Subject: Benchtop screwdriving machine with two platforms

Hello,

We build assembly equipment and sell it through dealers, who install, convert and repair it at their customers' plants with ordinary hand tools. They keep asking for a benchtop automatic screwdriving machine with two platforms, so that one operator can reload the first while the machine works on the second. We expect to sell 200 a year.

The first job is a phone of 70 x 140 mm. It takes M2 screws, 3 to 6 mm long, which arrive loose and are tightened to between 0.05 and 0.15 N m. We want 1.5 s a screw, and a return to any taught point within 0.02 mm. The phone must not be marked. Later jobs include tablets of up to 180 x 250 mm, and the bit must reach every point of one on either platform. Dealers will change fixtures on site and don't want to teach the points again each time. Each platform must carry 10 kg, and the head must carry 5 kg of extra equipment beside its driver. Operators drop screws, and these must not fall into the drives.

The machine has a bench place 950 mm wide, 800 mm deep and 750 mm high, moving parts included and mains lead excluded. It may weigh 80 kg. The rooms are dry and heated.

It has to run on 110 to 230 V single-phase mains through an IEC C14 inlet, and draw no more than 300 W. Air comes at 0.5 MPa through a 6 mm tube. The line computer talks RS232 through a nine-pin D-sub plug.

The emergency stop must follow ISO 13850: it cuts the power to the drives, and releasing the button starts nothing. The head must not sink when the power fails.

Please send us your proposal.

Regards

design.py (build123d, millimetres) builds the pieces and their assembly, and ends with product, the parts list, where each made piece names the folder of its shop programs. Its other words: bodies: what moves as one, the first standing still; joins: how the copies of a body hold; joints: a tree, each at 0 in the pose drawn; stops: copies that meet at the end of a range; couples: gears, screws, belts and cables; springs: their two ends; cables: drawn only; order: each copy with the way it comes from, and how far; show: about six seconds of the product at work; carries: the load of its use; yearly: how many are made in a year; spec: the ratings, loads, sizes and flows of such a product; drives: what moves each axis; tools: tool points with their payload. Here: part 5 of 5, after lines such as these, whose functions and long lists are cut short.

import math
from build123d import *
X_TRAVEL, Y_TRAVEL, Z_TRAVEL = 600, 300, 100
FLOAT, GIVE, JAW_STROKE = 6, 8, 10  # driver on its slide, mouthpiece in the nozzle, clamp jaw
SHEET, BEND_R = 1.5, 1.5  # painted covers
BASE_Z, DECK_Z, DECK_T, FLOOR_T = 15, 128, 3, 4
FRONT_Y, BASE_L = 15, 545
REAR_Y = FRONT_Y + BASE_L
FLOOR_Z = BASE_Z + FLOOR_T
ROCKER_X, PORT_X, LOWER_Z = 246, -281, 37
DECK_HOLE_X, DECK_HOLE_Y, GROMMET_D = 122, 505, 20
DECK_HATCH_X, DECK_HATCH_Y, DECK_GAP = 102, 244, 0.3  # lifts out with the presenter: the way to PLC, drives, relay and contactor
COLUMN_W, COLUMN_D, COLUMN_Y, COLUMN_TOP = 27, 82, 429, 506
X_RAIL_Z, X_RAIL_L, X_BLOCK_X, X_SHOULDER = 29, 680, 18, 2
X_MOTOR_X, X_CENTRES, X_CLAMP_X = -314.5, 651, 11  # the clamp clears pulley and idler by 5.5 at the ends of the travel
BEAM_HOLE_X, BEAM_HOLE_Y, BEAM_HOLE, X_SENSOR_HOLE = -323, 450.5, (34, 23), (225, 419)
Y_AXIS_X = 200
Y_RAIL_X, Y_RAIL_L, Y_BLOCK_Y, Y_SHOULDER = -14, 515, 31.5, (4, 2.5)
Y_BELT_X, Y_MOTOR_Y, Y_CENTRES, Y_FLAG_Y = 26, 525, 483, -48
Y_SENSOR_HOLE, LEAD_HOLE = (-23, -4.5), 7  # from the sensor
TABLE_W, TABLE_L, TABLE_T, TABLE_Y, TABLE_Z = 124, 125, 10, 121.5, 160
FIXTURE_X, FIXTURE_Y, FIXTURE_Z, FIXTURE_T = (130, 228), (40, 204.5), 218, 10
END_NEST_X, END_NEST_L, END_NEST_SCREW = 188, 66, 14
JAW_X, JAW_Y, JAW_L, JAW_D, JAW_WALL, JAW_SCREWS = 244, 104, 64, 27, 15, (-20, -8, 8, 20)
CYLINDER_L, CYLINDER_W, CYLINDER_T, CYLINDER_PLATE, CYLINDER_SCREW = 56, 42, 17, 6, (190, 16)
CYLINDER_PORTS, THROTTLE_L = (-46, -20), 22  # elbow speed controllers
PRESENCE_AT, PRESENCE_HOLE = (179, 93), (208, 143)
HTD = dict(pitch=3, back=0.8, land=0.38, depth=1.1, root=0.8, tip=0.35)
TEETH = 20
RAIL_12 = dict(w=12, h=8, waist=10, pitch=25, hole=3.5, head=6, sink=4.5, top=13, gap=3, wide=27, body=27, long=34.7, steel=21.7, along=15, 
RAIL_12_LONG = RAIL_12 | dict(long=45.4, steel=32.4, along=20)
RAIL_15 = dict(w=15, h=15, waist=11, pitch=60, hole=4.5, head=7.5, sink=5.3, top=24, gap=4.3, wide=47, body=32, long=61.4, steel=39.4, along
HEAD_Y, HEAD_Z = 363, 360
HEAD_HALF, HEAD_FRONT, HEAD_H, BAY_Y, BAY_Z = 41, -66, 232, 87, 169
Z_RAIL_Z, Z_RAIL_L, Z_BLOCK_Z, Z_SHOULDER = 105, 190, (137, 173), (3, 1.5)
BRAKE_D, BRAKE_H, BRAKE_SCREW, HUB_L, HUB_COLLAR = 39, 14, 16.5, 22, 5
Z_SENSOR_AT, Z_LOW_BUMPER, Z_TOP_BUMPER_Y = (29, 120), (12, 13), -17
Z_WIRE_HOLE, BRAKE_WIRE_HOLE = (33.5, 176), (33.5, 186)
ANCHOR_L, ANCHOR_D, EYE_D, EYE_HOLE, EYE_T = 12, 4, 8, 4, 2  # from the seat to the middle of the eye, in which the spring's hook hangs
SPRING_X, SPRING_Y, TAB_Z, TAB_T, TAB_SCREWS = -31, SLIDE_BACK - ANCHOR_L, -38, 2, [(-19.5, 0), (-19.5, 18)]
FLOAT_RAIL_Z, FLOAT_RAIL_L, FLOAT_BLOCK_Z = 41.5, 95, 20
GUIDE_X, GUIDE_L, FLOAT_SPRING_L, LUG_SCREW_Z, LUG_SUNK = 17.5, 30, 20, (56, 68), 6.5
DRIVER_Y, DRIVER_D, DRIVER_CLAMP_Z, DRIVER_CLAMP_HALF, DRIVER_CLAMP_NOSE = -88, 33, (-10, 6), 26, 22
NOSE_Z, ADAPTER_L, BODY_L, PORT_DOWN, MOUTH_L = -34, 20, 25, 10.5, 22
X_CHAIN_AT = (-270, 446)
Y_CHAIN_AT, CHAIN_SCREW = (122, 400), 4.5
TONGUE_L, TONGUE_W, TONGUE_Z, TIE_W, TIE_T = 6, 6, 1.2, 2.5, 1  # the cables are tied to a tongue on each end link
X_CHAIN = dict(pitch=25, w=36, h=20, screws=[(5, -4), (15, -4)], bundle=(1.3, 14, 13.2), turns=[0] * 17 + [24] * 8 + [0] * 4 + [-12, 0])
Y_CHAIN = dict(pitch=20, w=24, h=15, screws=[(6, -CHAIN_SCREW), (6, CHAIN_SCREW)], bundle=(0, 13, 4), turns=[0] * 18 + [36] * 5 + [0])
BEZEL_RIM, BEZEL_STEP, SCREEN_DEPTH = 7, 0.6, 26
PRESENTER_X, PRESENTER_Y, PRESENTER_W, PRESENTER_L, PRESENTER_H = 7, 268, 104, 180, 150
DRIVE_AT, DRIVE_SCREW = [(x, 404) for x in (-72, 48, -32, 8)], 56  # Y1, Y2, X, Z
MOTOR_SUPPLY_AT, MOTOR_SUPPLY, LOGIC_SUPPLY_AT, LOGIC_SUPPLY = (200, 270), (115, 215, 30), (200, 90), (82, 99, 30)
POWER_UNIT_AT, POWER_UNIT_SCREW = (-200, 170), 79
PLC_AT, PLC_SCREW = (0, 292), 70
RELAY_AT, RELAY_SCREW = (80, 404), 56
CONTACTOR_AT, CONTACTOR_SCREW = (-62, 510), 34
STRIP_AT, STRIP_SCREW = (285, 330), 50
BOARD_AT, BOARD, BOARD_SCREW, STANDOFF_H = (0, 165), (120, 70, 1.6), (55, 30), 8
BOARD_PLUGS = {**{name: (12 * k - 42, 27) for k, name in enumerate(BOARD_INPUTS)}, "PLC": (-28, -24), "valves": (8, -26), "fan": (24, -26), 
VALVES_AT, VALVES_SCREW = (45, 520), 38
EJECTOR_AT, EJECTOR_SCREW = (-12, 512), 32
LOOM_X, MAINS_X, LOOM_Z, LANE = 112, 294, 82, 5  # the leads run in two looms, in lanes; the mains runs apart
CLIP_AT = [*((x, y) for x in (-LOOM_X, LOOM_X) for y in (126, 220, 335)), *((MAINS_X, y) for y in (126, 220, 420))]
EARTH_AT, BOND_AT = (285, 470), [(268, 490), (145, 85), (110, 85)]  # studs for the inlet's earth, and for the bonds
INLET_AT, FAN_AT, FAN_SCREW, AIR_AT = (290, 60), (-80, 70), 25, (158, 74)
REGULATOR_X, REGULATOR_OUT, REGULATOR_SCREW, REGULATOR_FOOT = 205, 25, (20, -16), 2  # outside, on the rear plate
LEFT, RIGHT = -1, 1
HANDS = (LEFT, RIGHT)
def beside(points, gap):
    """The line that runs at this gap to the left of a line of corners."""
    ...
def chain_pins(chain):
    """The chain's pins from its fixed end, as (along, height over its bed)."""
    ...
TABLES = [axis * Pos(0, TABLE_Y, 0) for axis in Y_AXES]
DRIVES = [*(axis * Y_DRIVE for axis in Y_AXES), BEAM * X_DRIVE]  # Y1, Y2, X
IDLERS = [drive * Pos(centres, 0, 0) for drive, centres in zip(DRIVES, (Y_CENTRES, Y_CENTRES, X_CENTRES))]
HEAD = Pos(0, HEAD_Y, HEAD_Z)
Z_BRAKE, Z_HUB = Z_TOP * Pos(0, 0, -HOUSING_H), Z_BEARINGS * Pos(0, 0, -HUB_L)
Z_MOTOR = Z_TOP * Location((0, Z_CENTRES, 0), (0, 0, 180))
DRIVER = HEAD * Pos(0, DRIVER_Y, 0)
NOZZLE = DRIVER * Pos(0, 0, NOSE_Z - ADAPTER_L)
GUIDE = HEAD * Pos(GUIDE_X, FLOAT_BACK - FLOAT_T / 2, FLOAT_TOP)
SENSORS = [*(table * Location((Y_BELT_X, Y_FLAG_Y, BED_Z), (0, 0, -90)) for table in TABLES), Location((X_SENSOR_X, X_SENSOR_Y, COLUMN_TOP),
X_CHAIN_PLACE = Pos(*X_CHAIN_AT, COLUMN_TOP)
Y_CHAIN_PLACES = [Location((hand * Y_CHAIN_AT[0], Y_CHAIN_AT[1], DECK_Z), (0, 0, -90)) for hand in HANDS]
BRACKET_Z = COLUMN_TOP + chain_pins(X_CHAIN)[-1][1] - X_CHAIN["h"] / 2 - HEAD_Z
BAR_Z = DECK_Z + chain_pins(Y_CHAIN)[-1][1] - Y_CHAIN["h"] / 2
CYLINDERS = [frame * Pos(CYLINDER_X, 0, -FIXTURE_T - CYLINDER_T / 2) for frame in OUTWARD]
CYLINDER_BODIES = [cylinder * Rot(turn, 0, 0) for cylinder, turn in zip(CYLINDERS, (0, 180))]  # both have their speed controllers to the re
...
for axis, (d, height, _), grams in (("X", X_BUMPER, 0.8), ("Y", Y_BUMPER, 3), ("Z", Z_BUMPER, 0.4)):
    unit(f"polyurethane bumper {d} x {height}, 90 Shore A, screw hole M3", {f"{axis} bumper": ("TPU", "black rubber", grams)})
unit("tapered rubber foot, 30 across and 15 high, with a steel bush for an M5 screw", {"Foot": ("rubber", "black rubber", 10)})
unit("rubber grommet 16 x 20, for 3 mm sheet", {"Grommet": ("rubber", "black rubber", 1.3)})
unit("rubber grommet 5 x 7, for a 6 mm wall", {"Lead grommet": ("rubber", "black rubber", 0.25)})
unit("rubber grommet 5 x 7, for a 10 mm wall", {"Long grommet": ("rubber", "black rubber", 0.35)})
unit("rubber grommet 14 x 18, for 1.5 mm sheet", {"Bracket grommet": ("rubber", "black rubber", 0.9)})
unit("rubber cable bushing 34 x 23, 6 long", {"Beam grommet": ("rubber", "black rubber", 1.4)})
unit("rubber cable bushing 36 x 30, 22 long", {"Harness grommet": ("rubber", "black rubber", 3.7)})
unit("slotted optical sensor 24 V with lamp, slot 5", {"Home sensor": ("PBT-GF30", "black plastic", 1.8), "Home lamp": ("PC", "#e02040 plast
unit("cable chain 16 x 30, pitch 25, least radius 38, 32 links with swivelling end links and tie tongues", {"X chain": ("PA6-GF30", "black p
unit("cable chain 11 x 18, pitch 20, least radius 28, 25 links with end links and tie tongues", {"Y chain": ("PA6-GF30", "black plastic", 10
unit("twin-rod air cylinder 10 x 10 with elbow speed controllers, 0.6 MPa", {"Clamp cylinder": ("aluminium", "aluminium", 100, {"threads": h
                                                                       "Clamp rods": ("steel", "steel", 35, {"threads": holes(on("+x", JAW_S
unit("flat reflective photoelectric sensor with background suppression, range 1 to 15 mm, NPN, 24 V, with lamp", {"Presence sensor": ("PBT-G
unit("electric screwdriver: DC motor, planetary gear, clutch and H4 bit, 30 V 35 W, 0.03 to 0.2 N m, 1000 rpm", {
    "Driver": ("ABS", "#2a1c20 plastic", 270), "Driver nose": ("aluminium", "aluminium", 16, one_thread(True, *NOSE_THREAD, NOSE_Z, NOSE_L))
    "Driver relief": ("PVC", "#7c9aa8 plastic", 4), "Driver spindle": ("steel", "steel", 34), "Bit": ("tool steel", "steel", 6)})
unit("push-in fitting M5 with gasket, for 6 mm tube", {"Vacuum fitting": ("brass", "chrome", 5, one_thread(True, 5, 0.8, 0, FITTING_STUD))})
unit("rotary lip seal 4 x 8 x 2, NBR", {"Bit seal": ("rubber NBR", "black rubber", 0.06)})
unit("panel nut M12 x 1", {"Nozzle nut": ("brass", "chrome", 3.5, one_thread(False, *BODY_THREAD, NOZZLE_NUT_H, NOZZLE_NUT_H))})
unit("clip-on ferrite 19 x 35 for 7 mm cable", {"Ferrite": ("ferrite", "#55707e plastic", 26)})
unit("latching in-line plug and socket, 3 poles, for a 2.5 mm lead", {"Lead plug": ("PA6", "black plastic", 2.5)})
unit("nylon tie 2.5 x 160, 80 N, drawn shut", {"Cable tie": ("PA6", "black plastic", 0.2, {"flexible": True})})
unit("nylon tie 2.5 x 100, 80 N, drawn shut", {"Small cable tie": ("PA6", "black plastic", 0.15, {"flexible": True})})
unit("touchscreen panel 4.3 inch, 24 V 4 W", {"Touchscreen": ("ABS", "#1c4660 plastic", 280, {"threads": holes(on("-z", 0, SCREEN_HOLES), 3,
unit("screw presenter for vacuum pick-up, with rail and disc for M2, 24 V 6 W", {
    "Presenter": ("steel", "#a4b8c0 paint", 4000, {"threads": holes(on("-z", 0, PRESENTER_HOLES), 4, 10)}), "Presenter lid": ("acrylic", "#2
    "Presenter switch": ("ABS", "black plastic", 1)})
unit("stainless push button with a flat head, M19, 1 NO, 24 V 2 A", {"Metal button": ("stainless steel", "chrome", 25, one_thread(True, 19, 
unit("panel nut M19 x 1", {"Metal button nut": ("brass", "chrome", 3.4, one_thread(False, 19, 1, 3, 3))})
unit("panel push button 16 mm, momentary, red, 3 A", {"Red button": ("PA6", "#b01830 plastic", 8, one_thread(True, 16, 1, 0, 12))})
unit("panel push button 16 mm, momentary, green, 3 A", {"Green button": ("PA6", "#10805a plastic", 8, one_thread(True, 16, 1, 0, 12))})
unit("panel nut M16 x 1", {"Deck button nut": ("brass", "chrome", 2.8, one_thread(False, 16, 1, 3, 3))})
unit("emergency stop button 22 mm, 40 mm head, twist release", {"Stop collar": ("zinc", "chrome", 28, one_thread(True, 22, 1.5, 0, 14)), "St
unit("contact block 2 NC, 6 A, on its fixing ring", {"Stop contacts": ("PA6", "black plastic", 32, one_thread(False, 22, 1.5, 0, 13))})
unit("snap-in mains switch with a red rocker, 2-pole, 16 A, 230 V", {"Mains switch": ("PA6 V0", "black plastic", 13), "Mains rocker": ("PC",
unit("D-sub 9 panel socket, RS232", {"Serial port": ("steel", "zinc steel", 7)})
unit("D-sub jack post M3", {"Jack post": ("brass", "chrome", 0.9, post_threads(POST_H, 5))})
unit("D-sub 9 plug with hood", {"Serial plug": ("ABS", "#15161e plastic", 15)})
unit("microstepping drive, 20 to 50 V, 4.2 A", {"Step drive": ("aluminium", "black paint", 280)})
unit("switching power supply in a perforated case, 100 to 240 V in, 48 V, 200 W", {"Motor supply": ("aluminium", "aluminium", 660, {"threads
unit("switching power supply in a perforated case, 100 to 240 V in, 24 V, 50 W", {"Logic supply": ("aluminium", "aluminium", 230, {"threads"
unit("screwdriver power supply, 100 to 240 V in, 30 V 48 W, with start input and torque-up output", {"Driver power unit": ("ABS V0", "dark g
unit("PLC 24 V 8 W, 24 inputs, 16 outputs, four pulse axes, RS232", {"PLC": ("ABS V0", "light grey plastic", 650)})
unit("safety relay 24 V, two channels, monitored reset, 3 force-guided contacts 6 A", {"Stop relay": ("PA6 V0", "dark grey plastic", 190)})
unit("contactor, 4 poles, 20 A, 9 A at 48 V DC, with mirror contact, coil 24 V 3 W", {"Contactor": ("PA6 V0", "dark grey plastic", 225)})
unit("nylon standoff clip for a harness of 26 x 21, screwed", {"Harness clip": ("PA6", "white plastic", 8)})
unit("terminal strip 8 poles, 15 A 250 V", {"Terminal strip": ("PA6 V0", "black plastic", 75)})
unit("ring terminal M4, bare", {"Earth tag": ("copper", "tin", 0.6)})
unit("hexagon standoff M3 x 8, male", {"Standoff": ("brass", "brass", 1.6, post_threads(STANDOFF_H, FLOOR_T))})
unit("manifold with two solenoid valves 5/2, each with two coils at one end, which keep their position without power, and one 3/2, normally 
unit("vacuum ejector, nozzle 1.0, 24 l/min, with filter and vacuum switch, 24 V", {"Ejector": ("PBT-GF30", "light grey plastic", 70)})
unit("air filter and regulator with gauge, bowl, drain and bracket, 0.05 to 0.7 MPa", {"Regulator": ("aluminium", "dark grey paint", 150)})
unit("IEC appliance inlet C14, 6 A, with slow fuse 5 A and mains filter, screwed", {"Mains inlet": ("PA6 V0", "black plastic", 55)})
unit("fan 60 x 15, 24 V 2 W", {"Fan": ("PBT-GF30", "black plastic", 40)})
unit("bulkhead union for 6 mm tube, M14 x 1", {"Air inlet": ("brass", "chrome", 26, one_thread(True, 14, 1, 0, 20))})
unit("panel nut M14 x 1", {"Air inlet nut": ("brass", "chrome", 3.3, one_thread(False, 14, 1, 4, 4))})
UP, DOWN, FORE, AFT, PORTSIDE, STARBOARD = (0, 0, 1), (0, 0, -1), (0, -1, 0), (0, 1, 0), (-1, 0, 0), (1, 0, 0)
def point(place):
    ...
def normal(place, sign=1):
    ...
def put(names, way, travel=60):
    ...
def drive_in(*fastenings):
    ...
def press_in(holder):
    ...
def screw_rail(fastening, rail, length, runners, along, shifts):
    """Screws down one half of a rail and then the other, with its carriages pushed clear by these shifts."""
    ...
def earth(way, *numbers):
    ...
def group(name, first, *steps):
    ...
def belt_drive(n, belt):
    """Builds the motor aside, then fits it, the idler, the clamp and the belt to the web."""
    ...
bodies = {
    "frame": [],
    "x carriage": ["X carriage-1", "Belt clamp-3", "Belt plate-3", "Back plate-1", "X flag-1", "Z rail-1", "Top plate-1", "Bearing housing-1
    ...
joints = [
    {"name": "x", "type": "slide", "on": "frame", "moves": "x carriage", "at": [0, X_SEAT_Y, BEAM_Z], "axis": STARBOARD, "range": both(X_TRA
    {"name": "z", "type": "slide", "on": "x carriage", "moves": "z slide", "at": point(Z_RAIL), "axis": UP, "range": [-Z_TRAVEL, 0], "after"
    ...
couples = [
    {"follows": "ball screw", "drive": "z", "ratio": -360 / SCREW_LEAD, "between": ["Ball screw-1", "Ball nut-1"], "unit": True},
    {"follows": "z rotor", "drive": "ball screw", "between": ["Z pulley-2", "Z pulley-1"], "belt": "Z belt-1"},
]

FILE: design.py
# Holding torque gives the peak. Belts: 1.2 N m on a radius of 9.55, of which 60% is left at 800 rpm; 13 kg at 3 m/s2 ask 50 N with friction.
# Z: 0.42 N m on a lead of 10 at 90%, of which 45% is left at 1800 rpm; 6.3 kg at 2 m/s2 ask 74 N. Its brake holds 200 N.
# Clamps: 100 mm2 of piston ring at 0.5 and 0.6 MPa.
drives = [
    {"joint": "z", "by": ["Z stepper-1", "Z stepper shaft-1"], "rated": 105, "peak": 237, "speed": 300, "brake": True},
    {"joint": "spindle", "by": ["Driver-1", "Driver spindle-1"], "rated": 0.2, "peak": 0.2, "speed": 6000},
]
joins = [
    *[["Fascia-1", cheek, "weld"] for cheek in copies("Fascia cheek", 1, 2)],
    *[["Head cover-1", cheek, "weld"] for cheek in ("Head cheek-1", "Short cheek-1")],
    ["Chain bracket-1", "Bay cheek-1", "weld"],
    *[["Centre deck-1", bearer, "weld"] for bearer in copies("Hatch bearer", 1, 2)],
    *[["Console body-1", cheek, "weld"] for cheek in copies("Console cheek", 1, 2)],
    *[[f"Grommet-{n}", deck, "snap"] for n, deck in enumerate(("Centre deck-1", "Centre deck-1", "Deck hatch-1"), 1)],
    *[[f"Lead grommet-{n}", f"Y bed-{n}", "snap"] for n in Y_SIDES],
    ["Lead grommet-3", "Beam-1", "snap"],
    ["Beam grommet-1", "Beam-1", "snap"],
    ["Harness grommet-1", "Column left-1", "snap"],
    ["Bracket grommet-1", "Chain bracket-1", "snap"],
    *[[f"Long grommet-{n}", plate, "snap"] for n, plate in enumerate(("Fixture plate left-1", "Fixture plate right-1", "Back plate-1", "Back plate-1"), 1)],
    *[[f"Clinch nut-{n}", "Console body-1" if n <= 6 else "Chain bracket-1", "press"] for n in range(1, 9)],
    ["Earth stud-1", "Fascia-1", "press"],
    *[[dowel, holder, "press"] for holder in DOWELS for dowel in dowels(holder)],
    ["Bit seal-1", "Nozzle adapter-1", "press"],
    *[[tie, "X chain-1", "tie"] for tie in copies("Cable tie", 1, 2)],
    *[[tie, f"Y chain-{n}", "tie"] for n in Y_SIDES for tie in copies("Small cable tie", 2 * n - 1, 2 * n)],
    ["Mains switch-1", "Fascia-1", "snap"],
    ["Driver clamp-1", "Driver-1", "clamp"],
    ["Presenter lid-1", "Presenter-1", "rests"],
    ["Touchscreen glass-1", "Touchscreen-1", "glue"],
]
stops = [
    {"joint": "float", "at": 0, "between": ["Guide screw-1", "Float lug-1"]},
    {"joint": "float", "at": FLOAT, "between": ["Float plate-1", "Float lug-1"]},
    {"joint": "mouthpiece", "at": 0, "between": ["Mouthpiece-1", "Vacuum body-1"]},
    {"joint": "mouthpiece", "at": GIVE, "between": ["Mouthpiece-1", "Nozzle adapter-1"]},
]
springs = [
    {"copy": "Balance spring-1", "from": ["x carriage", point(ANCHORS[0] * Pos(0, 0, ANCHOR_L + EYE_HOLE / 2))], "to": ["z slide", point(HEAD * Pos(SPRING_X, SPRING_Y, TAB_Z + EYE_HOLE / 2))]},
    {"copy": "Float spring-1", "from": ["z slide", point(GUIDE * Pos(0, 0, FLOAT_SPRING_L))], "to": ["driver", point(GUIDE)]},
    {"copy": "Mouthpiece spring-1", "from": ["driver", point(NOZZLE * Pos(0, 0, WEB_UP))], "to": ["mouthpiece", point(NOZZLE * Pos(0, 0, LIP_T + COLLAR_T - BODY_L))]},
]
for n, axis, way in ((1, "y1", 1), (2, "y2", 1), (3, "x", -1)):
    belt = "X belt-1" if n == 3 else f"Y belt-{n}"
    bodies[f"{axis} rotor"] = [f"Stepper shaft-{n}", f"Pulley-{n}", f"Pulley set screw-{n}"]
    bodies[f"{axis} idler"] = [f"Idler-{n}"]
    joints += [{"name": f"{axis} {wheel}", "type": "hinge", "on": "frame", "moves": f"{axis} {wheel}", "at": point(place), "axis": normal(place)} for wheel, place in (("rotor", DRIVES[n - 1]), ("idler", IDLERS[n - 1]))]
    couples += [{"follows": f"{axis} rotor", "drive": axis, "ratio": way * 360 / (TEETH * HTD["pitch"]), "between": [f"Pulley-{n}", f"Belt clamp-{n}"], "belt": belt},
                {"follows": f"{axis} idler", "drive": f"{axis} rotor", "between": [f"Idler-{n}", f"Pulley-{n}"], "belt": belt}]
    drives.append({"joint": axis, "by": [f"Stepper-{n}", f"Stepper shaft-{n}"], "rated": 75, "peak": 125, "speed": 800})
for n, hand, side in zip(Y_SIDES, HANDS, SIDES):
    pair = (2 * n - 1, 2 * n)
    bodies[f"table {n}"] = [f"Fixture plate {side}-1", *(f"{piece}-{n}" for piece in ("Y carriage", "Belt clamp", "Belt plate", "Flag", "Table", "Chain bar", "Front nest", "Rear nest", "Clamp cylinder", "Presence sensor", "Presence lamp", "Long grommet", "Lead plug")), f"Small cable tie-{2 * n}",
                            *(name for piece in ("Y block", "Riser", "Side nest") for name in copies(piece, *pair)), *dowels(f"Y carriage-{n}", *copies("Riser", *pair)),
                            *screws(*(f"{fastening} {n}" for fastening in ("Y carriage", "clamp", "belt plate", "flag", "table", "risers", "fixture", "bar", "chain end", "nests", "cylinder", "presence")))]
    bodies[f"jaw {n}"] = [f"Clamp rods-{n}", f"Jaw carrier-{n}", f"Jaw-{n}", *screws(f"carrier {n}", f"jaw {n}")]
    joints += [{"name": f"y{n}", "type": "slide", "on": "frame", "moves": f"table {n}", "at": point(RUNNERS["Y"][2 * n - 1]), "axis": AFT, "range": [0, Y_TRAVEL], "flexes": f"Y chain-{n}"},
               {"name": f"clamp {n}", "type": "slide", "on": f"table {n}", "moves": f"jaw {n}", "at": point(CYLINDERS[n - 1]), "axis": [-hand, 0, 0], "range": [0, JAW_STROKE]}]
    drives.append({"joint": f"clamp {n}", "by": [f"Clamp cylinder-{n}", f"Clamp rods-{n}"], "rated": 50, "peak": 60, "speed": 100})

order = []
for n, hand, side in zip(Y_SIDES, HANDS, SIDES):
    (motor, steps), pair = belt_drive(n, f"Y belt-{n}"), (2 * n - 1, 2 * n)
    order += [
        motor,
        group(f"bed {n}", f"Y bed-{n}", *press_in(f"Y bed-{n}"), put([f"Y rail-{n}", *copies("Y block", *pair)], UP), *screw_rail(f"Y rail {n}", RAIL_15, Y_RAIL_L, copies("Y block", *pair), AFT, (Y_TRAVEL, 0)),
              put([f"Home sensor-{n}", f"Home lamp-{n}", f"Lead grommet-{n}"], UP), *drive_in(f"sensor {n}"), *steps),
        group(f"side {n}", f"Base side {side}-1", *press_in(f"Base side {side}-1")),
        *[group(f"Y stop {k}", f"Y end block-{k}", put(f"Y bumper-{k}", normal(Y_BUMPERS[k - 1])), *drive_in(f"Y bumper {k}")) for k in pair],
        group(f"X stop {n}", f"Cover spacer-{n}", put(copies("X bumper", *pair), (-hand, 0, 0)), *drive_in(*(f"X bumper {k}" for k in pair))),
        group(f"carriage {n}", f"Y carriage-{n}", put(f"Flag-{n}", DOWN), *drive_in(f"flag {n}"), *press_in(f"Y carriage-{n}")),
        *[group(f"riser {k}", f"Riser-{k}", *press_in(f"Riser-{k}")) for k in pair],
        group(f"table {n}", f"Table-{n}", *[put(f"@riser {k}", UP) for k in pair], *drive_in(f"risers {n}")),
        group(f"fixture {n}", f"Fixture plate {side}-1", put([f"Clamp cylinder-{n}", f"Clamp rods-{n}"], DOWN), *drive_in(f"cylinder {n}"), put(f"Jaw carrier-{n}", (hand, 0, 0)), *drive_in(f"carrier {n}"),
              put([f"{piece}-{n}" for piece in ("Jaw", "Presence sensor", "Presence lamp", "Long grommet", "Front nest", "Rear nest")] + copies("Side nest", *pair), UP), *drive_in(f"jaw {n}", f"presence {n}", f"nests {n}")),
    ]
order += [
    group("rear plate", "Rear plate-1", put("Mains inlet-1", AFT), put("Fan-1", FORE), *drive_in("inlet", "fan"), put("Air inlet-1", AFT), put("Air inlet nut-1", FORE), put("Regulator-1", AFT), *drive_in("regulator"),
          *earth(FORE, 5), *drive_in("rear earth")),
    group("electrics", "Floor-1", put([*copies("Step drive", 1, 2, 3, 4), *copies("Standoff", 1, 2, 3, 4), *copies("Harness clip", *range(1, len(CLIP_AT) + 1)),
                                       *(f"{piece}-1" for piece in ("Motor supply", "Logic supply", "Driver power unit", "PLC", "Stop relay", "Contactor", "Terminal strip", "Valve block", "Ejector"))], UP, 100),
          put("Interface board-1", UP), *earth(UP, 1, 2, 3, 4), *drive_in(*EARS, "supplies", "board", "earth")),
    group("centre deck", "Centre deck-1", put(copies("Hatch bearer", 1, 2), DOWN), put([*copies("Grommet", 1, 2), *copies("Red button", 1, 2), *copies("Green button", 1, 2)], UP), put(copies("Deck button nut", 1, 2, 3, 4), DOWN)),
    group("presenter", "Plinth-1", put([f"Presenter{part}-1" for part in ("", " lid", " escapement", " switch")], UP), *drive_in("presenter")),
    group("deck hatch", "Deck hatch-1", put("Grommet-3", UP), put("@presenter", UP), put(copies("Plinth washer", 1, 2, 3, 4), UP), *drive_in("plinth")),
    group("fascia", "Fascia-1", put("Fascia cheek-1", PORTSIDE), put("Fascia cheek-2", STARBOARD), put([*copies("Metal button", 1, 2, 3, 4, 5), "Stop collar-1", "Stop head-1"], normal(SLOPE)),
          put([*copies("Metal button nut", 1, 2, 3, 4, 5), "Stop contacts-1"], normal(SLOPE, -1), 30), put(["Mains switch-1", "Mains rocker-1", "Serial port-1"], FORE), put(copies("Jack post", 1, 2), FORE),
          put(copies("Nut M3", 1, 2), AFT, 15), put("Earth stud-1", DOWN, 15), *earth(UP, 7), put("Nut M4-2", UP, 15)),
    group("console", "Console body-1", put(copies("Clinch nut", *range(1, 7)), normal(PANEL, -1), 5), put("Console cheek-1", PORTSIDE), put("Console cheek-2", STARBOARD)),
    group("panel", "Console panel-1", put(["Touchscreen-1", "Touchscreen glass-1", "Touchscreen lamps-1"], normal(PANEL)), *drive_in("touchscreen")),
    group("bracket", "Chain bracket-1", put("Bay cheek-1", STARBOARD), put(copies("Clinch nut", 7, 8), DOWN, 10), put("Bracket grommet-1", AFT, 15)),
    group("head cover", "Head cover-1", put("Head cheek-1", PORTSIDE), put("Short cheek-1", STARBOARD)),
]
motor, steps = belt_drive(3, "X belt-1")
order += [
    motor,

    group("X carriage", "X carriage-1", *press_in("X carriage-1")),
    group("beam", "Beam-1", *press_in("Beam-1"), put([*copies("X rail", 1, 2), *copies("X block", 1, 2, 3, 4)], FORE), *screw_rail("X rails", RAIL_12, X_RAIL_L, copies("X block", 1, 2, 3, 4), STARBOARD, (100, -100)),
          *steps, put("@X carriage", FORE), *drive_in("X carriage", "X wings", "clamp 3"), put("Motor hatch-1", AFT), put(["Home sensor-3", "Home lamp-3", "Lead grommet-3", "Beam grommet-1"], UP), *drive_in("hatch", "sensor 3")),
    group("housing", "Bearing housing-1", put("Z brake-1", DOWN), *drive_in("brake")),
    group("screw", ["Ball screw-1", "Ball nut-1"], put("Nut holder-1", DOWN, 150), *drive_in("ball nut"), put("Brake hub-1", UP), put("Hub set screw-1", FORE, 15), put("@housing", UP), put("Seat shim-1", UP),
          put(["Screw inner ring-1", "Screw outer ring-1"], UP), put(["Screw inner ring-2", "Screw outer ring-2"], UP), put("Screw shim-1", UP), put("Lock nut-1", UP)),
    group("top plate", "Top plate-1", put(["Z stepper-1", "Z stepper shaft-1", "Z bumper-1", "Spring anchor-1"], DOWN), *drive_in("Z motor", "Z bumper 1")),
    group("Z belt", copies("Z pulley", 1, 2), {"put": ["Z belt-1"], "in_place": "wound"}),  # both pulleys go onto their shafts with the belt round them
    group("float", "Float plate-1", put("Driver clamp-1", FORE), *drive_in("driver clamp")),
    group("slide", "Z slide-1", put(["Float rail-1", "Float block-1", "Z flag-1"], FORE), *screw_rail("float rail", RAIL_12_LONG, FLOAT_RAIL_L, ["Float block-1"], UP, (40, 0)), put("Float lug-1", FORE), put("Spring tab-1", AFT),
          put("Spring anchor-2", FORE), put("Nut M4-1", AFT, 15), *drive_in("Z flag", "lug", "tab"), put("Float spring-1", DOWN), put("@float", FORE), *drive_in("float plate"), put("Guide screw-1", UP, 45),
          put("Tool bracket-1", STARBOARD), *drive_in("tool bracket")),
    group("back plate", "Back plate-1", *press_in("Back plate-1"), put(["Z rail-1", *copies("Z block", 1, 2), "Home sensor-4", "Home lamp-4", "Z bumper-2", *copies("Long grommet", 3, 4)], FORE), put("X flag-1", AFT),
          *screw_rail("Z rail", RAIL_12, Z_RAIL_L, copies("Z block", 1, 2), UP, (0, -Z_TRAVEL)), *drive_in("sensor 4", "Z bumper 2", "X flag")),
    group("adapter", "Nozzle adapter-1", put("Bit seal-1", UP, 20)),
    group("nozzle", "Vacuum body-1", put("Nozzle nut-1", UP), put("Mouthpiece-1", UP, 70), put("Mouthpiece spring-1", UP), put("@adapter", UP)),
    group("driver", ["Driver-1", "Driver nose-1", "Torque nut-1", "Driver relief-1", "Driver spindle-1", "Bit-1"], put("@nozzle", DOWN, 70)),

    # the frame, with its electrics and the fascia
    {"put": ["Front plate-1"]}, *earth(AFT, 6), *drive_in("front earth"), *[put(f"@{part} {n}", AFT) for part in ("bed", "side") for n in Y_SIDES], *drive_in("front plate", "Y jacks"),
    put("@rear plate", AFT), *drive_in("rear plate"), *[put(f"@Y stop {n}", UP) for n in (1, 2, 3, 4)], *drive_in("front end blocks", "rear end blocks"),
    put("@electrics", DOWN, 120), *drive_in("floor"), put(copies("Foot", 1, 2, 3, 4), DOWN), *drive_in("feet"), put("@fascia", FORE, 80), *drive_in("fascia"), put("Serial plug-1", FORE), *drive_in("plug"),
    # the bridge and the head
    put("Column left-1", PORTSIDE), *drive_in("column 1"), put("Harness grommet-1", STARBOARD, 30), put("@beam", STARBOARD), *drive_in("beam 1"), put("Column right-1", STARBOARD), *drive_in("column 2", "beam 2", "X jack"),
    put("@X stop 1", FORE), put("@X stop 2", FORE), put("X cover-1", FORE), *drive_in("X cover"), put("Slot roof-1", UP), *drive_in("slot roof"),
    put("@back plate", FORE), *drive_in("back plate"), put("@slide", FORE), *drive_in("Z slide"), put("@screw", FORE), *drive_in("holder"), put("@top plate", UP), *drive_in("top plate", "housing"),
    put("@Z belt", UP), put(copies("Z set screw", 1, 2), STARBOARD, 15), put("Balance spring-1", PORTSIDE),
    put("@bracket", AFT), *drive_in("bracket"), put("@driver", UP, 120), *drive_in("pinch"), put("Vacuum fitting-1", PORTSIDE),
    # the harness is drawn in and landed while the base and the columns are open; the chains are laid in place, link by link
    {"put": ["X chain-1"], "in_place": "threaded"}, *drive_in("X chain", "X chain end"), put("Ferrite-1", UP), {"put": copies("Cable tie", 1, 2), "in_place": "tied"}, put(copies("Column cap", 1, 2), UP), *drive_in("caps"),
    # decks and tables
    *[{"put": decks, "path": [[0, 0, 40], [0, -BASE_L, 0]]} for decks in (copies("Outer deck", 1, 2), ["@centre deck"])], put(copies("Deck lip", 1, 2, 3, 4), UP), *drive_in("decks"),
    put("@carriage 1", UP), put("@carriage 2", UP), *drive_in("Y carriage 1", "Y carriage 2", "clamp 1", "clamp 2"), put(copies("Y cover", 1, 2), UP), put(copies("Y end plate", 1, 2, 3, 4), UP), *drive_in("Y end plates"),
    put("@table 1", UP), put("@table 2", UP), *drive_in("table 1", "table 2"), put("@fixture 1", UP), put("@fixture 2", UP), *drive_in("fixture 1", "fixture 2"), put(copies("Chain bar", 1, 2), FORE), *drive_in("bar 1", "bar 2"),
    {"put": copies("Y chain", 1, 2), "in_place": "threaded"}, *drive_in("Y chains", "chain end 1", "chain end 2"), {"put": copies("Small cable tie", 1, 2, 3, 4), "in_place": "tied"},
    put("Lead plug-1", STARBOARD), put("Lead plug-2", PORTSIDE),
    # the last leads are plugged in through the console and the hatches, which then close
    put("@console", UP), *drive_in("console"), put("@panel", normal(PANEL)), *drive_in("panel"), {"put": ["@deck hatch"], "path": [[0, 0, 8], [0, REAR_Y - DECK_HATCH_Y + 20, 0]]}, *drive_in("deck hatch"),
    put("Service hatch-1", AFT), *drive_in("service hatch"), put("@head cover", UP, HEAD_H + 10), *drive_in("head cover"),
]


# ---------------------------------------------------------------- cables and hoses

BLACK, GREY, BLUE, EARTH, CORES = "black rubber", "#7c9aa8 plastic", "#1240c8 plastic", "#8fb020 plastic", ("#6b4020 plastic", "#5090d8 plastic")


def cable(d, finish, *corners):
    """A cable through these corners, each rounded to 3.5 diameters or to a radius of its own; a body's name holds for the corners after it."""
    body, stations, through = "frame", [], []
    for corner in corners:
        if isinstance(corner, str):
            body = corner
        else:
            stations.append((body, Vector(*corner[:3]), corner[3] if len(corner) > 3 else 3.5 * d))
    ways = [(b[1] - a[1]).normalized() for a, b in zip(stations, stations[1:])]
    for (body, at, radius), before, after in zip(stations, ways[:1] + ways, ways + ways[-1:]):
        half, spots = math.acos(min(1, before.dot(after))) / 2, [(at, before)]
        if half > 0.01:
            reach, crown = radius * math.tan(half), at + (after - before).normalized() * (radius / math.cos(half) - radius)
            spots = [(at - before * reach, before), (crown, (before + after).normalized()), (at + after * reach, after)]
        through += [[body, [round(v, 2) for v in spot], [round(v, 4) for v in way]] for spot, way in spots]
    return {"d": d, "finish": finish, "through": through}


def rise(terminal, level, *via):
    """Up from a terminal to a level, and along it."""
    return [terminal, *((*p[:2], level) for p in (terminal, *via))]


def drop(level, *via):
    """Along a level, and down onto the terminal that comes last."""
    return rise(via[-1], level, *via[-2::-1])[::-1]


def link(start, level, *via):
    return rise(start, level) + drop(level, *via)


def loom(middle, lane, start, end):
    """From over or under one point along a lane of the loom at this x, to over or under another; the inner lanes turn in first."""
    row, file = divmod(lane, 5)
    x, z = middle + math.copysign(LANE, middle) * (file - 2), LOOM_Z + LANE * (row - 1.5)
    joins, leaves = (math.copysign(25 if abs(x - p[0]) < 30 else 3 * (4 - file), end[1] - start[1]) for p in (start, end))
    return [(*start[:2], z), (x, start[1] + joins, z), (x, end[1] - leaves, z), (*end[:2], z)]


def loomed(middle, lane, start, end):
    return [start, *loom(middle, lane, start, end), end]


def spot(place, *offset):
    return tuple((place * Pos(*offset)).position)


def strip_pole(k):
    return spot(floor(STRIP_AT), 0, 11 * (k - 3.5), 12)


def plc_pole(k, row):
    return spot(floor(PLC_AT), 7.6 * (k - 7.5), 37 * row, PLC_STEP - 3)


def supply_pole(at, size, k):
    return spot(floor(at), size[0] / 2 - 10 * k, size[1] / 2 - 8, 16)


def motor_pole(k):
    return supply_pole(MOTOR_SUPPLY_AT, MOTOR_SUPPLY, k)


def logic_pole(k):
    return supply_pole(LOGIC_SUPPLY_AT, LOGIC_SUPPLY, k)


def relay_pole(x, y):
    return spot(floor(RELAY_AT), x, y, RELAY_STEP)


def contactor_pole(k, row):
    return spot(floor(CONTACTOR_AT), 8.5 * k, 22 * row, CONTACTOR_STEP)


def drive_plug(n, name):
    return spot(floor(DRIVE_AT[n - 1]), 4, {"signals": -21, "motor": 18, "supply": 38}[name], DRIVE_H)


def from_drive(n, level, x, y, low):
    """From a drive's motor plug over its neighbours, and down beside them."""
    return [*rise(drive_plug(n, "motor"), level, (x, y)), (x, y, low)]


def onto_tab(side, row):
    """Straight onto a tab of the mains switch."""
    return [spot(ROCKER, side * ROCKER_TABS[0], row * ROCKER_TABS[1], -ROCKER_DEPTH - TAB_L - back) for back in (25, 0)]


def board_plug(name):
    return spot(floor(BOARD_AT), *BOARD_PLUGS[name], STANDOFF_H + BOARD[2])


def valve_port(k, row):
    return spot(floor(VALVES_AT), k * VALVE_PITCH, 9 * row, VALVE_H)


def through_chain(chain, place, body, across, inward):
    """From a chain's fixed end round its bend to the tie at its moving end, so far beside and inside its middle line."""
    line = beside(chain_pins(chain), inward)
    bends = [spot(place, u, across, v) for (u, v), turn in zip(line[1:], chain["turns"]) if turn]
    return [spot(place, line[0][0] + chain["pitch"], across, line[0][1]), body, *bends, spot(place, line[-1][0] - TONGUE_L / 2, across, line[-1][1])]


def to_head(y, inward):
    """From the base up the left column, out of the beam's top and along the X chain; it ends level with the chain's last link."""
    x, low, top = -359.5 - inward, 73 - inward, COLUMN_TOP + X_CHAIN["h"] / 2 + inward
    return [(-290, y - 10, low), (x, y - 10, low), (x, y - 10, 130), (x, y, 400), (x, y, 465), (-312 - inward, y, top + 3), (X_CHAIN_AT[0] - 8, y, top), *through_chain(X_CHAIN, X_CHAIN_PLACE, "x carriage", y - X_CHAIN_AT[1], inward)]


def to_table(n, across):
    """Up through the deck, and along a Y chain to its moving end."""
    x, z = HANDS[n - 1] * Y_CHAIN_AT[0] + across, DECK_Z + Y_CHAIN["h"] / 2
    return [(x, DECK_HOLE_Y, z + 10), (x, Y_CHAIN_AT[1] + 20, z), *through_chain(Y_CHAIN, Y_CHAIN_PLACES[n - 1], f"table {n}", across, 0)]


def into_head(y, x, z, hole):
    """From the base along the X chain and round behind the head, through the bracket's grommet at this x and z, and through a hole in the back plate."""
    return [(-195, y - 10, 73 - UPPER), *to_head(y, UPPER), (x - 38, y, X_END_Z - UPPER), (x - 38, y + 24, 596), (x, y + 24, z), (x, 438, z), (hole[0], 438, z), spot(HEAD, hole[0], 20, hole[1])]


def bond(start, end, *via):
    """An earth lead from one tag to another."""
    return cable(2.5, EARTH, spot(start, 0, 12, 1.5), spot(start, 0, 26, 5), *via, spot(end, 0, 26, 5), spot(end, 0, 12, 1.5))


def from_fascia(button, depth, middle, lane, end):
    """From a button's back through the front plate, and along a loom."""
    back = spot(button, 0, 0, -depth)
    low = spot(button, 0, 0, -depth - (back[2] - 66) / normal(button)[2])
    return [back, low, (back[0], 32, low[2]), *loom(middle, lane, (back[0], 70), end), end]


# Supply: 110 to 230 V, fused at 5 A, from the inlet through the mains switch to the terminal strip, in clips of its own. Mains cores are 0.75 mm2.
# Earth, 1.5 mm2: the inlet's goes to a stud of its own on the floor, to which the supplies' cases are screwed. Rear plate, front plate and fascia each have a bond to the floor,
#   on a spot that is left bare. Sides, beds and the bare centre deck are screwed to these through bare threads. There is no mains above the deck.
# 48 V 4.2 A, Motor supply: through two poles of the contactor to the four step drives, 2 x 1 mm2 each. Y1, Y2 and X (2.8 A) and Z (1.5 A) each have a motor
#   cable of 4 x 0.5 mm2 from their drive, and a step, direction and enable cable from the PLC. There are no encoders.
# 30 V 1.6 A, Driver power unit, whose mains passes the contactor's other two poles: the screwdriver by its grey six-core lead; start and torque-up by a cable to the PLC.
# 24 V 2.2 A, Logic supply: PLC, touchscreen, stop relay and interface board.
# Stop: the button's two contacts go to the two channels of the stop relay, a safety relay, which drops out and stays out. It comes in again only when the button is released,
#   the contactor's mirror contact has closed, and the reset button (the fascia's right one) is pressed and let go. Its first contact feeds the contactor's coil. Its second feeds
#   the PLC's step and enable outputs and its stop input: the PLC ends the cycle, and after a reset it homes Z, X and Y on a start button only. Its third feeds the board's
#   outputs for brake and valves: a stop or a power cut shuts the Z brake and ends the vacuum, and leaves the clamps as they are.
# Interface board: feeds the four home sensors, both presence sensors, vacuum switch and presenter, and passes their signals to the PLC; it feeds the fan, and switches
#   the valves' five coils and the Z brake (0.2 A, by a two-core lead in the X chain) for the PLC, whose 16 outputs suffice because one of them enables all four drives. The other eight buttons, the touchscreen and the serial port go straight to the PLC.
# Leads end in keyed plugs on board, drives, motors, touchscreen and presenter, and in ferrules on PLC, relay and contactor. Drives, PLC, relay and contactor lie under the deck's hatch,
#   and the board under the console.
# The driver's lead and the hose leave the X chain 345 and 545 long; the bottom of the stroke takes 305 and 505.
# Air, 0.5 MPa: regulator, inlet, valve block; the two 5/2 valves work the clamps, and the 3/2 valve the ejector, whose blue hose goes to the nozzle.
X_END_Z, Y_END_Z = HEAD_Z + BRACKET_Z + X_CHAIN["h"] / 2, BAR_Z + Y_CHAIN["h"] / 2
NEAR_Y, FAR_Y, LOWER, UPPER = 444, 451.5, -3.1, 3.4  # the X chain holds two layers
cables = [
    # mains
    *[cable(2.5, core, spot(INLET, 6 * side, -6, -INLET_DEPTH), spot(INLET, 6 * side, -6, -INLET_DEPTH - 25), *loom(MAINS_X, lane, (INLET_AT[0] + 6 * side, 460), (280 + 6 * side, 70)), *onto_tab(side, 1))
      for side, core, lane in zip(HANDS, CORES, (9, 4))],
    *[cable(2.5, core, *onto_tab(side, -1)[::-1], *loom(MAINS_X, lane, (280 + 6 * side, 80), strip_pole(k)), strip_pole(k)) for side, core, lane, k in zip(HANDS, CORES, (14, 1), (0, 1))],
    cable(2.5, EARTH, spot(INLET, 0, 8, -INLET_DEPTH), (290, 510, 52), (285, 500, FLOOR_Z + 2), spot(floor(EARTH_AT), 0, 12, 2)),
    bond(EARTHS[1], EARTHS[4], (268, 538, 45), (268, 545, 80)),
    bond(EARTHS[2], EARTHS[5]),
    bond(EARTHS[3], EARTHS[6], (100, 30, 42), (80, -2, 42)),
    cable(5, BLACK, *link(strip_pole(3), 56, (245, 310), logic_pole(1))),
    cable(5, BLACK, *link(strip_pole(5), 56, motor_pole(1))),
    cable(5, BLACK, *rise(strip_pole(7), 66), *loom(MAINS_X, 11, (STRIP_AT[0], 370), (150, 478))[1:3], *drop(79, (150, 478), (-30, 478), contactor_pole(-2, -1))),
    cable(5, BLACK, *rise(contactor_pole(-2, 1), 79, (-132, 532)), (-132, 470, 50), (-180, 400, 50), *drop(77, (-180, 260), spot(floor(POWER_UNIT_AT), 20, 35, 40))),
    # 48 V and the motors
    cable(4, BLACK, *rise(motor_pole(7), 54, (165, 466)), *drop(76, (70, 466), (-30, 470), contactor_pole(0, -1))),
    *[cable(4, BLACK, *link(contactor_pole(k, 1), 110, drive_plug(n, "supply"))) for n, k in ((1, -1), (3, 0), (4, 1), (2, 2))],
    *[cable(5, BLACK, *from_drive(n, 113, hand * LOOM_X, 422, 63), (x, 430, 63), (x, 470, 63), (x, 500, 38.5), (x, Y_MOTOR_Y - 8, 38.5)) for n, hand in zip(Y_SIDES, HANDS) for x in [hand * Y_AXIS_X + Y_BELT_X - 31.5]],
    cable(5, BLACK, *from_drive(3, 119, -LOOM_X, 438, 57), (-290, 452, 57), (-325, 452, 68), (-362, 452, 68), (-362, 452, 130), (-362, 459, 380), (-362, 459, 424.5), (X_MOTOR_X - 8, 460, 424.5)),
    cable(5, BLACK, *from_drive(4, 119, -LOOM_X, 404, 73 - LOWER), (-230, FAR_Y - 10, 73 - LOWER), *to_head(FAR_Y, LOWER), (-39, FAR_Y, X_END_Z - LOWER, 15), (-39, 484, 610, 15), (-3, 484, 600, 15),
          (-3, 484, 540), (-3, 442, 540), spot(Z_MOTOR, 3, -NEMA_17["side"] / 2 - 6, 8 - NEMA_17["long"])),
    *[cable(3, GREY, *link(plc_pole(k, 1), 107, drive_plug(n, "signals"))) for n, k in ((1, 0), (3, 4), (4, 9), (2, 14))],
    # the screwdriver
    cable(7, GREY, spot(floor(POWER_UNIT_AT), -15, POWER_UNIT_SCREW - 5.5, 27), (-215, 270, 45), (-215, 320, 73 - LOWER), (-215, NEAR_Y - 10, 73 - LOWER), *to_head(NEAR_Y, LOWER), (-58, NEAR_Y, X_END_Z - LOWER),
          "driver", (*LEAD_BOW, 21), spot(FERRITE, 0, 0, FERRITE_L), (*LEAD_ARCH, 50), spot(DRIVER, 0, 0, RELIEF_TOP)),
    cable(3, GREY, *loomed(-LOOM_X, 4, spot(floor(POWER_UNIT_AT), 20, 0, 40), plc_pole(0, -1))),
    # 24 V and the stop
    cable(4, BLACK, *link(logic_pole(7), 52, board_plug("24 V"))),
    cable(4, BLACK, *loomed(LOOM_X, 7, logic_pole(6), plc_pole(15, -1))),
    cable(4, BLACK, *loomed(LOOM_X, 13, logic_pole(4), relay_pole(5, -46))),
    cable(4, BLACK, *from_fascia(STOP, SHEET + STOP_DEPTH, LOOM_X, 14, relay_pole(5, -35))),
    cable(2.5, BLACK, *from_fascia(BUTTONS[4], BUTTON_DEPTH, LOOM_X, 3, relay_pole(0, -41))),
    cable(3, BLACK, *link(relay_pole(-5, -35), 78, (74, 345), plc_pole(15, 1))),
    cable(3, BLACK, *loomed(LOOM_X, 10, relay_pole(-5, -46), board_plug("safety"))),
    cable(4, BLACK, *link(relay_pole(0, 42), 90, (60, 474), contactor_pole(2, -1))),
    cable(2.5, BLACK, *loomed(-LOOM_X, 6, board_plug("brake"), (-150, 452))[:-1], *into_head(FAR_Y + 1.3, 2, 546, BRAKE_WIRE_HOLE), spot(Z_BRAKE, BRAKE_WIRE_HOLE[0], 0, -4), spot(Z_BRAKE, BRAKE_D / 2, 0, -4)),
    *[cable(4, finish, *rise(pole, level), *[spot(TOUCHSCREEN, x, 0, -SCREEN_DEPTH - back) for back in (80, 0)]) for finish, pole, level, x in ((BLACK, logic_pole(5), 66, 45), (GREY, plc_pole(13, -1), 100, 30))],
    cable(4, GREY, spot(PORT, 0, 0, -10), (PORT_X, -10, LOWER_Z), (PORT_X, 60, 65), (PORT_X, 255, 65), (-160, 255, 55), spot(floor(PLC_AT), 5 - PLC_SCREW, -10, 37)),
    cable(5, GREY, *link(board_plug("PLC"), 98, (-5, 175), plc_pole(7, -1))),
    cable(2.5, BLACK, spot(FAN, -30, -20, 8), *loomed(-LOOM_X, 19, spot(FAN, -40, -20, 8), board_plug("fan"))),
    cable(3, BLACK, spot(floor(VALVES_AT), VALVE_PITCH + 8, -34, 30), *loomed(LOOM_X, 0, spot(floor(VALVES_AT), 50, -34, 30), board_plug("valves"))),
    # sensors and buttons
    *[cable(2.5, BLACK, spot(SENSORS[n - 1], -3.5, Y_SENSOR_HOLE[1], 8), *loomed(hand * LOOM_X, lane, spot(SENSORS[n - 1], *Y_SENSOR_HOLE, 8), board_plug(f"Y{n} home"))) for n, hand, lane in zip(Y_SIDES, HANDS, (5, 2))],
    cable(2.5, BLACK, spot(SENSORS[2], 3.5, -4.5, 8), (*X_SENSOR_HOLE, COLUMN_TOP + 8), (*X_SENSOR_HOLE, 470), (150, 450, 418), (-351, 450, 418), (-351, 440, 380), (-352, 428, 330), (-352, 428, 80), (-300, 428, 80),
          *loomed(-LOOM_X, 7, (-160, 385), board_plug("X home"))[1:]),
    cable(2.5, BLACK, *loomed(-LOOM_X, 14, board_plug("Z home"), (-150, 446))[:-1], *into_head(FAR_Y - 1.5, 4, 541, Z_WIRE_HOLE), spot(SENSORS[3], Z_WIRE_HOLE[1] - Z_SENSOR_AT[1], -4.5, 9), spot(SENSORS[3], 3.5, -4.5, 9)),
    *[cable(2.5, BLACK, *loomed(hand * LOOM_X, lane, board_plug(f"presence {n}"), (hand * 118, DECK_HOLE_Y))[:-1], *to_table(n, -4 * hand), (hand * 118, 75, Y_END_Z), (hand * 118, 150, 178),
            (hand * PRESENCE_HOLE[0], PRESENCE_HOLE[1], 178), (hand * PRESENCE_HOLE[0], PRESENCE_HOLE[1], FIXTURE_Z + 10), spot(PRESENCES[n - 1], 0, 26, 4), spot(PRESENCES[n - 1], 0, 11, 3))
      for n, hand, lane in zip(Y_SIDES, HANDS, (5, 1))],
    cable(2.5, BLACK, *loomed(-LOOM_X, 18, spot(floor(EJECTOR_AT), 0, 0, 44), board_plug("vacuum"))),
    cable(4, BLACK, *loomed(LOOM_X, 18, board_plug("presenter"), spot(GROMMETS[2], 0, 0, 32)), (PRESENTER_X, PRESENTER_Y + PRESENTER_L, DECK_Z + 32)),
    *[cable(2.5, BLACK, *from_fascia(button, BUTTON_DEPTH, hand * LOOM_X, lane, plc_pole(k, -1))) for button, hand, lane, k in zip(BUTTONS, (LEFT, LEFT, RIGHT, RIGHT), (1, 10, 5, 15), (1, 4, 9, 10))],
    *[cable(2.5, BLACK, *loomed(hand * LOOM_X, lane, spot(button, 0, 0, -22), plc_pole(k, -1))) for button, hand, lane, k in zip(RED_BUTTONS + GREEN_BUTTONS, 2 * HANDS, (0, 12, 13, 6), (3, 11, 2, 12))],
    # air
    cable(6, BLUE, spot(REGULATOR, -REGULATOR_HALF, REGULATOR_OUT, 0), (*spot(AIR, 0, 0, REGULATOR_OUT), 18), spot(AIR, 0, 0, 6)),
    cable(6, BLUE, spot(AIR, 0, 0, -20), spot(AIR, 0, 0, -46), *[spot(floor(VALVES_AT), VALVES_SCREW - 5 + out, 2, 12) for out in (27, 0)]),
    cable(6, BLUE, *link(valve_port(0, -1), 88, spot(floor(EJECTOR_AT), 0, 19, 36))),
    cable(6, BLUE, *rise(spot(floor(EJECTOR_AT), 0, -19, 36), 97, (-50, 470), (-90, 466)), (-135, 466, 73 - UPPER), (-170, NEAR_Y - 10, 73 - UPPER), *to_head(NEAR_Y, UPPER), (-52, NEAR_Y, X_END_Z - UPPER), (-102, 322, 603, 25), "driver",
          (-136, 274, 520, 150), (-126, 266, 400, 150), (-66, HEAD_Y + DRIVER_Y, spot(FITTING, 0, 0, 0)[2], 45), spot(FITTING, 0, 0, FITTING_L)),
]
for n, hand in zip(Y_SIDES, HANDS):
    for row, across, port, level, low in ((-1, 4.5, CYLINDER_PORTS[0], 95, 180), (1, 0, CYLINDER_PORTS[1], 101, 172)):
        x, throttle = hand * (Y_CHAIN_AT[0] + across), spot(CYLINDER_BODIES[n - 1], port, -CYLINDER_W / 2 - 10, 0)
        cables.append(cable(4, BLUE, *rise(valve_port(hand, row), level, (x, DECK_HOLE_Y)), *to_table(n, hand * across), (x, 80, Y_END_Z), (x, throttle[1], low), (*throttle[:2], low), (*throttle[:2], throttle[2] - 4.5)))

PICK_Z, DRIVE_Z = -21.5, -23  # the nozzle on the presenter's screw, and on a phone
SCREW_AT = (END_NEST_X, HEAD_Y + DRIVER_Y - JAW_Y)


def one_screw(hand, turns):
    """Picks a screw in the middle, and drives it into the phone on that side's table."""
    return [{"move": {"z": PICK_Z}, "seconds": 0.25}, {"move": {"z": 0}, "seconds": 0.25}, {"move": {"x": hand * SCREW_AT[0]}, "seconds": 0.5},
            {"move": {"z": DRIVE_Z}, "seconds": 0.3}, {"move": {"z": DRIVE_Z - 7, "float": 3, "mouthpiece": 4, "spindle": 360 * turns}, "seconds": 0.5, "steady": True}, {"move": {"z": 0, "float": 0, "mouthpiece": 0}, "seconds": 0.3}]

product = {
    "name": "Dual-platform automatic screwdriving machine",
    "yearly": 200,
    "pieces": pieces,
    "bodies": bodies,
    "joins": joins,
    "joints": joints,
    "couples": couples,
    "drives": drives,
    "stops": stops,
    "springs": springs,
    "tools": [{"on": "Driver clamp-1", "at": point(DRIVER * Pos(0, 0, BIT_TIP)), "payload_kg": 5},
              *({"on": f"Table-{n}", "at": point(table * Pos(0, 0, TABLE_Z)), "payload_kg": 10} for n, table in zip(Y_SIDES, TABLES))],
    "carries": [{"on": [f"Table-{n}"], "newtons": 100} for n in Y_SIDES],
    "cables": cables,
    "order": order,
    "show": [{"move": {"clamp 1": 4, "clamp 2": 4}, "seconds": 0.3}, {"move": {"y1": SCREW_AT[1]}, "seconds": 0.5}, *one_screw(LEFT, 6),
             {"move": {"x": 0, "y1": 0, "y2": SCREW_AT[1]}, "seconds": 0.6}, *one_screw(RIGHT, 12), {"move": {"x": 0, "y2": 0}, "seconds": 0.6}, {"move": {"clamp 1": 0, "clamp 2": 0}, "seconds": 0.3}],
    "spec": {"size": [740, None, 650], "grams": 68000, "volts": 230, "watts": 300,
             # the nozzle's passage carries a vacuum of 0.6 bar, not a pressure
             "flows": [{"of": "air", "bar": 0.6, "in": point(NOZZLE * Pos(1.3, 0, LIP_T - BODY_L + MOUTH_END + 1)), "out": point(FITTING * Pos(0, 0, FITTING_L - 1)), "bore": 0.5}]},
}
